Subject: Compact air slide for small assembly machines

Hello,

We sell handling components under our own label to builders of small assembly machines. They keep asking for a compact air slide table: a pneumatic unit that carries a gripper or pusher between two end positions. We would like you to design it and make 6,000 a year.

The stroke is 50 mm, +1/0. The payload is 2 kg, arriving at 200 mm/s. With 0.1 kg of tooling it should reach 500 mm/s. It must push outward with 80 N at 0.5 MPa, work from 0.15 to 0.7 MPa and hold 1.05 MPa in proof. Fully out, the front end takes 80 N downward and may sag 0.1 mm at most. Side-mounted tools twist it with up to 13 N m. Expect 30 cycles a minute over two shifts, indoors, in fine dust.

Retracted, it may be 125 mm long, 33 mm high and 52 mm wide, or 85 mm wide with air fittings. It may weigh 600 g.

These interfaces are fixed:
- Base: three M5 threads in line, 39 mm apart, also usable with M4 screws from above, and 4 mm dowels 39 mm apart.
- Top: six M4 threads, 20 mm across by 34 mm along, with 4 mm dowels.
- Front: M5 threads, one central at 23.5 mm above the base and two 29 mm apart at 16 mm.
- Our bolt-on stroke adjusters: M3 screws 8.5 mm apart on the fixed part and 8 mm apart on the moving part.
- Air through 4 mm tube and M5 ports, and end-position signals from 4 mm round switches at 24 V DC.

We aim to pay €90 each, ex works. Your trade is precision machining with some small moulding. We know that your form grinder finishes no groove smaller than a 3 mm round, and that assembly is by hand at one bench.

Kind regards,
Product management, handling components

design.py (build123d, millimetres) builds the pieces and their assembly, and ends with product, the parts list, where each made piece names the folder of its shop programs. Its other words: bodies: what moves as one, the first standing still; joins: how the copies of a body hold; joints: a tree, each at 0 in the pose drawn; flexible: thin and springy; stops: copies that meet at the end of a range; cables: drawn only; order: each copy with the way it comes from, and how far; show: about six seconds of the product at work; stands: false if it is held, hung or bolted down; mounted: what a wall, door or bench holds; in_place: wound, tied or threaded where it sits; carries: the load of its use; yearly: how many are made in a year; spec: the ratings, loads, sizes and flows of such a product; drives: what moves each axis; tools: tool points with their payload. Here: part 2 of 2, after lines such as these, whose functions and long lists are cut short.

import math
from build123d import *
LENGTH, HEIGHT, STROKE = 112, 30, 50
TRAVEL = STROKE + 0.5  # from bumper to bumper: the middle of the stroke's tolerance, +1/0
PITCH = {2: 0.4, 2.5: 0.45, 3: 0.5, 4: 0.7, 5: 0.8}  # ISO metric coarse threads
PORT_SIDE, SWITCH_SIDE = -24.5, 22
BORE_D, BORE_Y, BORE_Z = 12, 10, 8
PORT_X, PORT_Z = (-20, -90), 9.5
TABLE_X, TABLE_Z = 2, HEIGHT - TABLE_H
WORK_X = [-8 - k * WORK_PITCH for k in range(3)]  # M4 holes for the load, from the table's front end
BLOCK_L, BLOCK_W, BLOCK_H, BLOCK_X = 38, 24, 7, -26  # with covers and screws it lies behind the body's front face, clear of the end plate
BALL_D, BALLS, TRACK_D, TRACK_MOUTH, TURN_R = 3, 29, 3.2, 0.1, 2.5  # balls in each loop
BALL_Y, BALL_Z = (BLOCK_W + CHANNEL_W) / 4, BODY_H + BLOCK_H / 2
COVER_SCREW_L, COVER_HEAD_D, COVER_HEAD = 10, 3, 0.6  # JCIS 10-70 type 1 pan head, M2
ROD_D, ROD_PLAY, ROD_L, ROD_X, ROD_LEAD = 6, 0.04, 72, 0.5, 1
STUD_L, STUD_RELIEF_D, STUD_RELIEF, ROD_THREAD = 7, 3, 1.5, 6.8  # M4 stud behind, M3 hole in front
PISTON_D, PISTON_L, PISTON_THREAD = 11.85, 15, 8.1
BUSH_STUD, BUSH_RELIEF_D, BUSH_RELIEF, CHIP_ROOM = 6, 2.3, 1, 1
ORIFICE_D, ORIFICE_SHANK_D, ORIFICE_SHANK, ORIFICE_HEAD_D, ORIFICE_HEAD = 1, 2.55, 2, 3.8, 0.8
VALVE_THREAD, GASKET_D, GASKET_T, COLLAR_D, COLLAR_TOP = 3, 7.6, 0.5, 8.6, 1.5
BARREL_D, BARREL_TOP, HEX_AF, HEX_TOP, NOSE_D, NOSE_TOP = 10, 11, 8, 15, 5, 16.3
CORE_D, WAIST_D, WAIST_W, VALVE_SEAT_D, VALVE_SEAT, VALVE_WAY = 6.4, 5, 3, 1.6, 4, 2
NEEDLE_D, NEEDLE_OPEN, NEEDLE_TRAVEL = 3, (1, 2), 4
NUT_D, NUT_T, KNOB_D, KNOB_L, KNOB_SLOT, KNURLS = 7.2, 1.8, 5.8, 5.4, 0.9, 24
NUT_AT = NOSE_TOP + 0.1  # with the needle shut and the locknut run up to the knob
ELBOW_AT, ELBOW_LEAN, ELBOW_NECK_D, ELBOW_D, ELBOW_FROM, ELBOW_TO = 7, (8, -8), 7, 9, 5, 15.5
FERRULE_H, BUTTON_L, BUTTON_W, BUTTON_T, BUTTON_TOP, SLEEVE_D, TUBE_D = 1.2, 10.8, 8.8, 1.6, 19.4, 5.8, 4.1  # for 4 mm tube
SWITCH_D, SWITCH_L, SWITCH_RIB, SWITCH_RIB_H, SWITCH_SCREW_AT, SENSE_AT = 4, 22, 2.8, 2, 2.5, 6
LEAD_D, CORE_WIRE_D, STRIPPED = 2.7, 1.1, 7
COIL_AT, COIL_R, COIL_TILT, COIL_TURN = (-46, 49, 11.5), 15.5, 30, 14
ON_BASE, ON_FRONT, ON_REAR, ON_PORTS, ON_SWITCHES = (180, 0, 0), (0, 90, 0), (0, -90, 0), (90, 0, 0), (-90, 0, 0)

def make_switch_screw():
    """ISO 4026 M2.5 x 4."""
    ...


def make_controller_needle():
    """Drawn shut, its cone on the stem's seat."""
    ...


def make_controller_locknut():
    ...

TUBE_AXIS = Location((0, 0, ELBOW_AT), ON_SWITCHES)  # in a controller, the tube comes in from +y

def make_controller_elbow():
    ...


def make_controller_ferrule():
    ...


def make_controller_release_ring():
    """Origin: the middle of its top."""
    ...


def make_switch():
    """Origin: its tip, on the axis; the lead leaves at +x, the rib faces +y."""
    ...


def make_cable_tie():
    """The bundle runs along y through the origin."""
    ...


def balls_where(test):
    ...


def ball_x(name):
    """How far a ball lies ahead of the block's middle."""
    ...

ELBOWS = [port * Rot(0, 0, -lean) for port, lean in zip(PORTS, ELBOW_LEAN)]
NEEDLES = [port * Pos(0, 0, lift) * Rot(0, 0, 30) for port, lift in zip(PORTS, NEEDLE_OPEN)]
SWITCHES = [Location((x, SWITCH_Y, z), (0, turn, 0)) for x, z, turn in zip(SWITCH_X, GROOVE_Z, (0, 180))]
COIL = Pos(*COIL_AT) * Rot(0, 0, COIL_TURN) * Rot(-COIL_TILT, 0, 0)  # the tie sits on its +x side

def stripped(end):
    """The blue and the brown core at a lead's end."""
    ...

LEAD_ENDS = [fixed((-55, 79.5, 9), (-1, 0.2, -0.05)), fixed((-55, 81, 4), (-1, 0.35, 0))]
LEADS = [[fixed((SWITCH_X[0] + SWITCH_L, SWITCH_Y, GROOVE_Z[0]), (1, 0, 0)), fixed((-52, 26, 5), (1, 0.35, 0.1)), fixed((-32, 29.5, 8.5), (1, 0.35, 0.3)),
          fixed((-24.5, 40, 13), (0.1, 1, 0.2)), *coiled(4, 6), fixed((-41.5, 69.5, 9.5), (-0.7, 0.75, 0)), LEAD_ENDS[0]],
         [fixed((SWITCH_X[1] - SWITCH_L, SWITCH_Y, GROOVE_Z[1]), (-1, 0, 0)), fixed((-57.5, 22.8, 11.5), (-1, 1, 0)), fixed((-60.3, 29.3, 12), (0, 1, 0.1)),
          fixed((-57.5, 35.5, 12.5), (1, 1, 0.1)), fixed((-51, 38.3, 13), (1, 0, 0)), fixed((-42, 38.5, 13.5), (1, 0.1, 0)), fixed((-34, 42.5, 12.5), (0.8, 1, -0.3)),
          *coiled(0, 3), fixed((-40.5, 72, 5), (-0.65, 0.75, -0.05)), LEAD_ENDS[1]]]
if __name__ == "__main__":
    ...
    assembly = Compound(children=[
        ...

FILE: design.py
        *[elbow * make_controller_elbow() for elbow in ELBOWS],  # Controller elbow
        *[elbow * TUBE_AXIS * Pos(0, 0, ELBOW_TO) * make_controller_ferrule() for elbow in ELBOWS],  # Controller ferrule
        *[elbow * TUBE_AXIS * Pos(0, 0, BUTTON_TOP) * make_controller_release_ring() for elbow in ELBOWS],  # Controller release ring
        *[place * make_controller_needle() for place in NEEDLES],  # Controller needle
        *[place * Pos(0, 0, NUT_AT) * make_controller_locknut() for place in NEEDLES],  # Controller locknut
        *[place * make_switch() for place in SWITCHES],  # Switch
        *[place * Location((SWITCH_SCREW_AT, SWITCH_RIB_H, 0), ON_SWITCHES) * make_switch_screw() for place in SWITCHES],  # Switch screw
        COIL * Pos(COIL_R, 0, 0) * Rot(0, 45, 0) * make_cable_tie(),  # Cable tie-1
    ])


def made(folder, material, finish, **more):
    return {"folder": folder, "material": material, "finish": finish, **more}


def thread(male, size, start, end):
    return {"male": male, "d": size, "pitch": PITCH[size], "from": list(start), "to": list(end)}


def controller(material, finish, grams, *threads):
    return {"bought": "elbow speed controller M5, 4 mm tube, meter-out needle valve with locknut, 10 bar", "material": material, "finish": finish, "grams": grams, "threads": list(threads)}


def both(*names):
    return [f"{name}-{n}" for name in names for n in (1, 2)]


def put(names, way=None, travel=20):
    names = [names] if isinstance(names, str) else names
    return {"put": names, "from": list(way), "travel": travel} if way else {"put": names}


def one_by_one(names, way, travel):
    return [put(name, way, travel) for name in names]


FORWARD, BACK, ABOVE, BELOW, PORTWARD = (1, 0, 0), (-1, 0, 0), (0, 0, 1), (0, 0, -1), (0, -1, 0)
TURN_FROM = BLOCK_L / 2


def piston_steps(n):
    """The rod is pushed back behind the groove while its circlip goes in, and held in soft jaws while its bush is tightened."""
    magnet = [put("Magnet-1", BACK)] if n == 2 else []
    return [{"group": f"piston {n}", "steps": [put(f"Rod-{n}"), put(f"Rod bumper-{n}", BACK), put(f"Piston-{n}", BACK), put(f"Piston seal-{n}", BACK), *magnet]},
            put(f"@piston {n}", FORWARD, 100),
            {"group": f"gland {n}", "steps": [put(f"Rod cover-{n}"), put(f"O-ring-{n}", BACK), put(f"Rod seal-{n}", FORWARD)]},
            put(f"@gland {n}", FORWARD, 30), put(f"Seal support-{n}", FORWARD), put(f"Circlip-{n}", FORWARD), put(f"Floating bush-{n}", FORWARD),
            {"group": f"cap {n}", "steps": [put(f"Head cap-{n}"), put(f"O-ring-{n + 2}", FORWARD)]},
            put(f"@cap {n}", BACK), put(f"Circlip-{n + 2}", BACK)]


def cover_steps(n, out, into):
    """Greased balls and return guides go into a cover, and the cover on to its end of the block."""
    turning = sorted(balls_where(lambda x, r, y: x * out[0] > TURN_FROM), key=lambda name: -abs(ball_x(name)))
    return [{"group": f"turn {n}", "steps": [put(f"Ball cover-{n}"), *one_by_one(turning, into, 10), put([f"Return guide-{2 * n - 1}", f"Return guide-{2 * n}"], into, 10)]},
            put(f"@turn {n}", out),
            {"group": f"scraper {n}", "steps": [put(f"Scraper plate-{n}"), put(f"Scraper lip-{n}", into, 10)]},
            put(f"@scraper {n}", out), put([f"Cover screw-{2 * n - 1}", f"Cover screw-{2 * n}"], out)]


def turns(lift):
    """The degrees that screw a needle or locknut so far out."""
    return 360 * lift / PITCH[NEEDLE_D]


def throttle_joints(n):
    """The needle sets the speed; its locknut is then run down on to the stem."""
    end, lift = ENDS[n - 1], NEEDLE_OPEN[n - 1]
    screw = {"type": "screw", "at": [PORT_X[n - 1], PORT_SIDE - NOSE_TOP, PORT_Z], "axis": list(PORTWARD), "pitch": PITCH[NEEDLE_D]}
    return [{"name": f"{end} needle", "on": "body", "moves": f"{end} needle", **screw, "range": [turns(-lift), turns(NEEDLE_TRAVEL - lift)],
             "holds_by": [f"Controller needle-{n}", f"Controller stem-{n}"]},
            {"name": f"{end} locknut", "on": f"{end} needle", "moves": f"{end} locknut", **screw, "range": [turns(NOSE_TOP - NUT_AT - lift), 0],
             "holds_by": [f"Controller locknut-{n}", f"Controller needle-{n}"]}]


ENDS = ("front", "rear")
TOOL_POINT = [TABLE_X + (WORK_X[0] + WORK_X[1]) / 2, 0, HEIGHT]
CONTROLLER_PARTS = ("Controller stem", "Controller elbow", "Controller ferrule", "Controller release ring", "Controller needle", "Controller locknut", "Port gasket")

product = {
    "name": "Air slide table, twin 12 mm bores, 50 mm stroke",
    "yearly": 6000,
    "pieces": {
        "Body": made("body", "aluminium 6063-T6", "anodised aluminium"),
        "Table": made("table", "stainless steel 420", "stainless steel"),
        "End plate": made("end_plate", "aluminium 6061-T6", "anodised aluminium"),
        "Guide block": made("guide_block", "stainless steel 420", "stainless steel"),
        "Ball cover": made("ball_cover", "acetal (POM)", "black plastic"),
        "Return guide": made("return_guide", "acetal (POM)", "white plastic"),
        "Scraper plate": made("scraper_plate", "stainless steel 304", "stainless steel"),
        "Scraper lip": made("scraper_lip", "rubber NBR", "black rubber"),
        "Rod": made("rod", "stainless steel 303", "stainless steel", threads=[thread(True, 4, (0, 0, -STUD_RELIEF), (0, 0, -STUD_L)), thread(False, 3, (0, 0, ROD_L), (0, 0, ROD_L - ROD_THREAD))]),
        "Piston": made("piston", "aluminium 6061-T6", "aluminium", threads=[thread(False, 4, (0, 0, 0), (0, 0, -PISTON_THREAD))]),
        "Rod cover": made("rod_cover", "aluminium 6061-T6", "anodised aluminium"),
        "Seal support": made("seal_support", "brass C360", "nickel"),
        "Head cap": made("head_cap", "acetal (POM)", "black plastic"),
        "Floating bush": made("floating_bush", "stainless steel 303", "stainless steel", threads=[thread(True, 3, (0, 0, -BUSH_RELIEF), (0, 0, -BUSH_STUD))]),
        "Rod bumper": made("rod_bumper", "TPU", "amber plastic"),
        "End bumper": made("end_bumper", "TPU", "dark grey plastic"),
        "Orifice": made("orifice", "brass C360", "brass"),
        "Plate screw": {"bought": "ISO4762 M4x12", "finish": "nickel"},
        "Block screw": {"bought": "ISO4762 M3x20", "finish": "nickel"},
        "Cover screw": {"bought": "low pan head cross screw M2 x 10, JCIS 10-70 type 1", "material": "stainless steel 304", "finish": "stainless steel", "grams": 0.25,
                        "threads": [thread(True, 2, (0, 0, 0), (0, 0, -COVER_SCREW_L))]},
        "Switch screw": {"bought": "ISO4026 M2.5x4", "finish": "stainless steel"},
        "Block pin": {"bought": "hardened dowel pin 3 m6 x 8, steel, ISO 8734", "material": "hardened steel, 60 HRC", "finish": "ground steel", "grams": 0.44},
        "Plate pin": {"bought": "hardened dowel pin 2.5 m6 x 8, steel, ISO 8734", "material": "hardened steel, 60 HRC", "finish": "ground steel", "grams": 0.3},
        "Ball": {"bought": f"BALL {BALL_D}"},  # ISO 3290 grade G5, stocked in gauges 0.001 apart; each guide gets the one that gives its preload
        "O-ring": {"bought": "ORING 10.5x1.5", "material": "rubber NBR"},
        "Piston seal": {"bought": "pneumatic piston seal 12 x 8 x 1.5, NBR, double-acting, 10 bar", "material": "rubber NBR", "finish": "black rubber", "grams": 0.12},
        "Rod seal": {"bought": "pneumatic rod lip seal 6 x 9 x 2.5, NBR u-cup, 10 bar", "material": "rubber NBR", "finish": "black rubber", "grams": 0.1},
        "Magnet": {"bought": "ring magnet 10 x 4 x 3, magnetised along, bonded neodymium 0.65 T", "material": "neodymium magnet", "finish": "black paint", "grams": 1.2},
        "Circlip": {"bought": "bore circlip DIN 472 14 x 1, groove 14.6 x 1.1", "material": "spring steel", "finish": "blackened spring steel", "grams": 0.52, "flexible": True},
        "Port gasket": controller("rubber NBR", "black rubber", 0.05),
        "Controller stem": controller("brass", "brass", 4.3, thread(True, 5, (0, 0, GASKET_T), (0, 0, -VALVE_THREAD)), thread(False, 3, (0, 0, NOSE_TOP), (0, 0, BARREL_TOP))),
        "Controller elbow": controller("pbt", "black plastic", 1.3),
        "Controller ferrule": controller("brass", "nickel", 0.4),
        "Controller release ring": controller("pom", "#3f74e0 plastic", 0.25),
        "Controller needle": controller("brass", "brass", 1.7, thread(True, 3, (0, 0, NUT_AT + NUT_T), (0, 0, ELBOW_AT + WAIST_W / 2))),
        "Controller locknut": controller("aluminium", "aluminium", 0.2, thread(False, 3, (0, 0, 0), (0, 0, NUT_T))),
        "Switch": {"bought": "magnetic cylinder sensor for a 4 mm round groove, two-wire, 24 V DC 40 mA, potted, with lamp and lead", "material": "pbt", "finish": "light grey plastic", "grams": 1,
                   "threads": [thread(False, 2.5, (SWITCH_SCREW_AT, SWITCH_RIB_H, 0), (SWITCH_SCREW_AT, -SWITCH_D / 2, 0))]},
        "Cable tie": {"bought": "cable tie 2.5 x 100, nylon, 80 N", "material": "pa66", "finish": "black plastic", "grams": 0.3, "flexible": True},
    },
    "bodies": {
        "body": ["Body-1"],
        "table": ["Table-1", "End plate-1", "End bumper-1", "Magnet-1", *both("Plate screw", "Plate pin", "Rod", "Piston", "Piston seal", "Rod bumper", "Floating bush")],
        **{f"{end} {part}": [f"Controller {part}-{n}"] for n, end in enumerate(ENDS, 1) for part in ("needle", "locknut")},
    },
    # Pistons, floating bushes and the plate, block and cover screws are set with thread locker.
    "joins": [
        *[[name, "Body-1", "press"] for name in both("Orifice", "Block pin")],
        *[[name, "End plate-1", "press"] for name in both("Plate pin")],
        *[[f"Rod bumper-{n}", f"Rod-{n}", "press"] for n in (1, 2)],
        *[[f"Scraper lip-{n}", f"Scraper plate-{n}", "overmould"] for n in (1, 2)],
        *[[f"Controller ferrule-{n}", f"Controller elbow-{n}", "press"] for n in (1, 2)],
        ["End bumper-1", "End plate-1", "snap"],
        ["Magnet-1", "Piston-2", "glue"],
    ],
    "joints": [
        {"name": "stroke", "type": "slide", "on": "body", "moves": "table", "at": [BLOCK_X, 0, BALL_Z], "axis": [1, 0, 0], "range": [0, TRAVEL]},
        *[joint for n in (1, 2) for joint in throttle_joints(n)],
    ],
    # The stops are rated 0.055 J, so speed and payload are not had together: 2 kg arrives at 220 mm/s at most, 0.15 kg at 500 mm/s.
    # Under full thrust that squeezes the end bumper 0.6 with 410 N, and the two rod bumpers 0.4 with 600 N. The end plate cannot reach the guide.
    "stops": [{"joint": "stroke", "at": 0, "between": ["End bumper-1", "Body-1"]},
              *[{"joint": "stroke", "at": TRAVEL, "between": [f"Rod bumper-{n}", f"Rod cover-{n}"]} for n in (1, 2)]],
    "drives": [{"joint": "stroke", "by": ["Body-1", "Piston-1"], "rated": 85, "peak": 158, "speed": 500, "brake": False}],
    "tools": [{"on": "Table-1", "at": TOOL_POINT, "payload_kg": 2}],
    # Air: 0.15 to 0.7 MPa from the machine's 5/2 valve through two 4 mm tubes; the rear port drives out, the front port in.
    #   The machine's stop button drops its dump valve, which vents both ports; its guard keeps fingers from the closing end plate.
    # Rail: 24 V DC from the machine's controller, 40 mA a switch at most, brown core plus, blue core to the input.
    #   Switch-1 (table in) reaches input 1 by the first lead, Switch-2 (table out) input 2 by the second.
    "cables": [*[{"d": LEAD_D, "finish": "light grey plastic", "through": lead} for lead in LEADS], *[core for end in LEAD_ENDS for core in stripped(end)]],
    "order": [
        put("Body-1"), put(both("Orifice"), PORTWARD), put(both("Block pin"), ABOVE),
        *piston_steps(1), *piston_steps(2),
        # The raceways of block and table are gauged, and the balls chosen for a radial clearance of -0.005 to 0.
        # A fixture holds the block in the table, flush with its front end, while tubes feed the balls into the closed tracks.
        {"group": "slide", "steps": [
            put("Guide block-1"),
            *cover_steps(1, BACK, FORWARD),
            put("Table-1", BACK, 60),
            *one_by_one(sorted(balls_where(lambda x, r, y: abs(x) <= TURN_FROM), key=ball_x), FORWARD, 55),
            *cover_steps(2, FORWARD, BACK),
            {"group": "plate", "steps": [put("End plate-1"), put(both("Plate pin"), BACK), put("End bumper-1", BACK)]},
            put("@plate", FORWARD), put(both("Plate screw"), FORWARD)]},
        # The gripper's plug, through the front access holes of table and block, keeps the block from rolling and sets it over its pins.
        put("@slide", ABOVE, 30), put(both("Block screw"), BELOW, 30),
        *[put([f"{name}-{n}" for name in CONTROLLER_PARTS], PORTWARD) for n in (1, 2)],
        *[step for n in (1, 2) for step in (put(f"Switch-{n}", BACK, 90), put(f"Switch screw-{n}", (0, 1, 0)))],
        {"put": ["Cable tie-1"], "in_place": "tied"},
    ],
    "show": [{"move": {"stroke": TRAVEL}, "seconds": 1}, {"move": {"stroke": TRAVEL}, "seconds": 0.5}, {"move": {"stroke": 0}, "seconds": 1},
             {"move": {"front needle": -360}, "seconds": 0.7}, {"move": {"stroke": TRAVEL}, "seconds": 1.8}, {"move": {"stroke": 0}, "seconds": 1}],
    "stands": False,
    "mounted": ["Body-1"],
    "carries": [{"on": ["Table-1"], "newtons": 20}],
    "spec": {
        "grams": 510,  # 490 g bare, and an estimate of 20 g for controllers and switches
        "size": [LENGTH, None, HEIGHT],
        "volts": 24,
        "work": [{"drive": "stroke", "by": "fluid", "out": "stroke", "travel": TRAVEL, "newtons": 80, "rated": 113}],
        # With 12 loaded balls a row, the hardest pressed contact carries 69 N under the rated 7 N m of pitch (80 N on the end plate at full stroke),
        # 64 N under the rated 13 N m of roll, and 97 N (2330 MPa) under the 10.4 N m of a stop, where 442 N brakes the payload 21 above the rods.
        # An arch dents at 570 N (4200 MPa), less a sixth at 55 HRC: the static safety is 6.8 at the rated moments and 4.8 in the stop.
        "loads": [{"in": "Body-1", "bar": 10.5}, {"on": "End plate-1", "newtons": 80, "way": list(BELOW)}, {"joint": "stroke", "newtons": 158},
                  {"on": "Table-1", "newtons": 442, "way": list(FORWARD), "at": TOOL_POINT}],
        "mates": [["Body-1", "M5"], ["End plate-1", "M5"], ["Table-1", "M4"]],
        "flows": [{"of": "air", "bar": 7, "in": list((elbow * TUBE_AXIS * Pos(0, 0, ELBOW_TO)).position), "out": [x, BORE_Y - BORE_D / 2 + 0.8, PORT_Z],
                   "open": {f"{end} needle": 0}, "shut": {f"{end} needle": turns(-lift)}, "bore": ORIFICE_D}
                  for elbow, x, end, lift in zip(ELBOWS, PORT_X, ENDS, NEEDLE_OPEN)],
    },
}
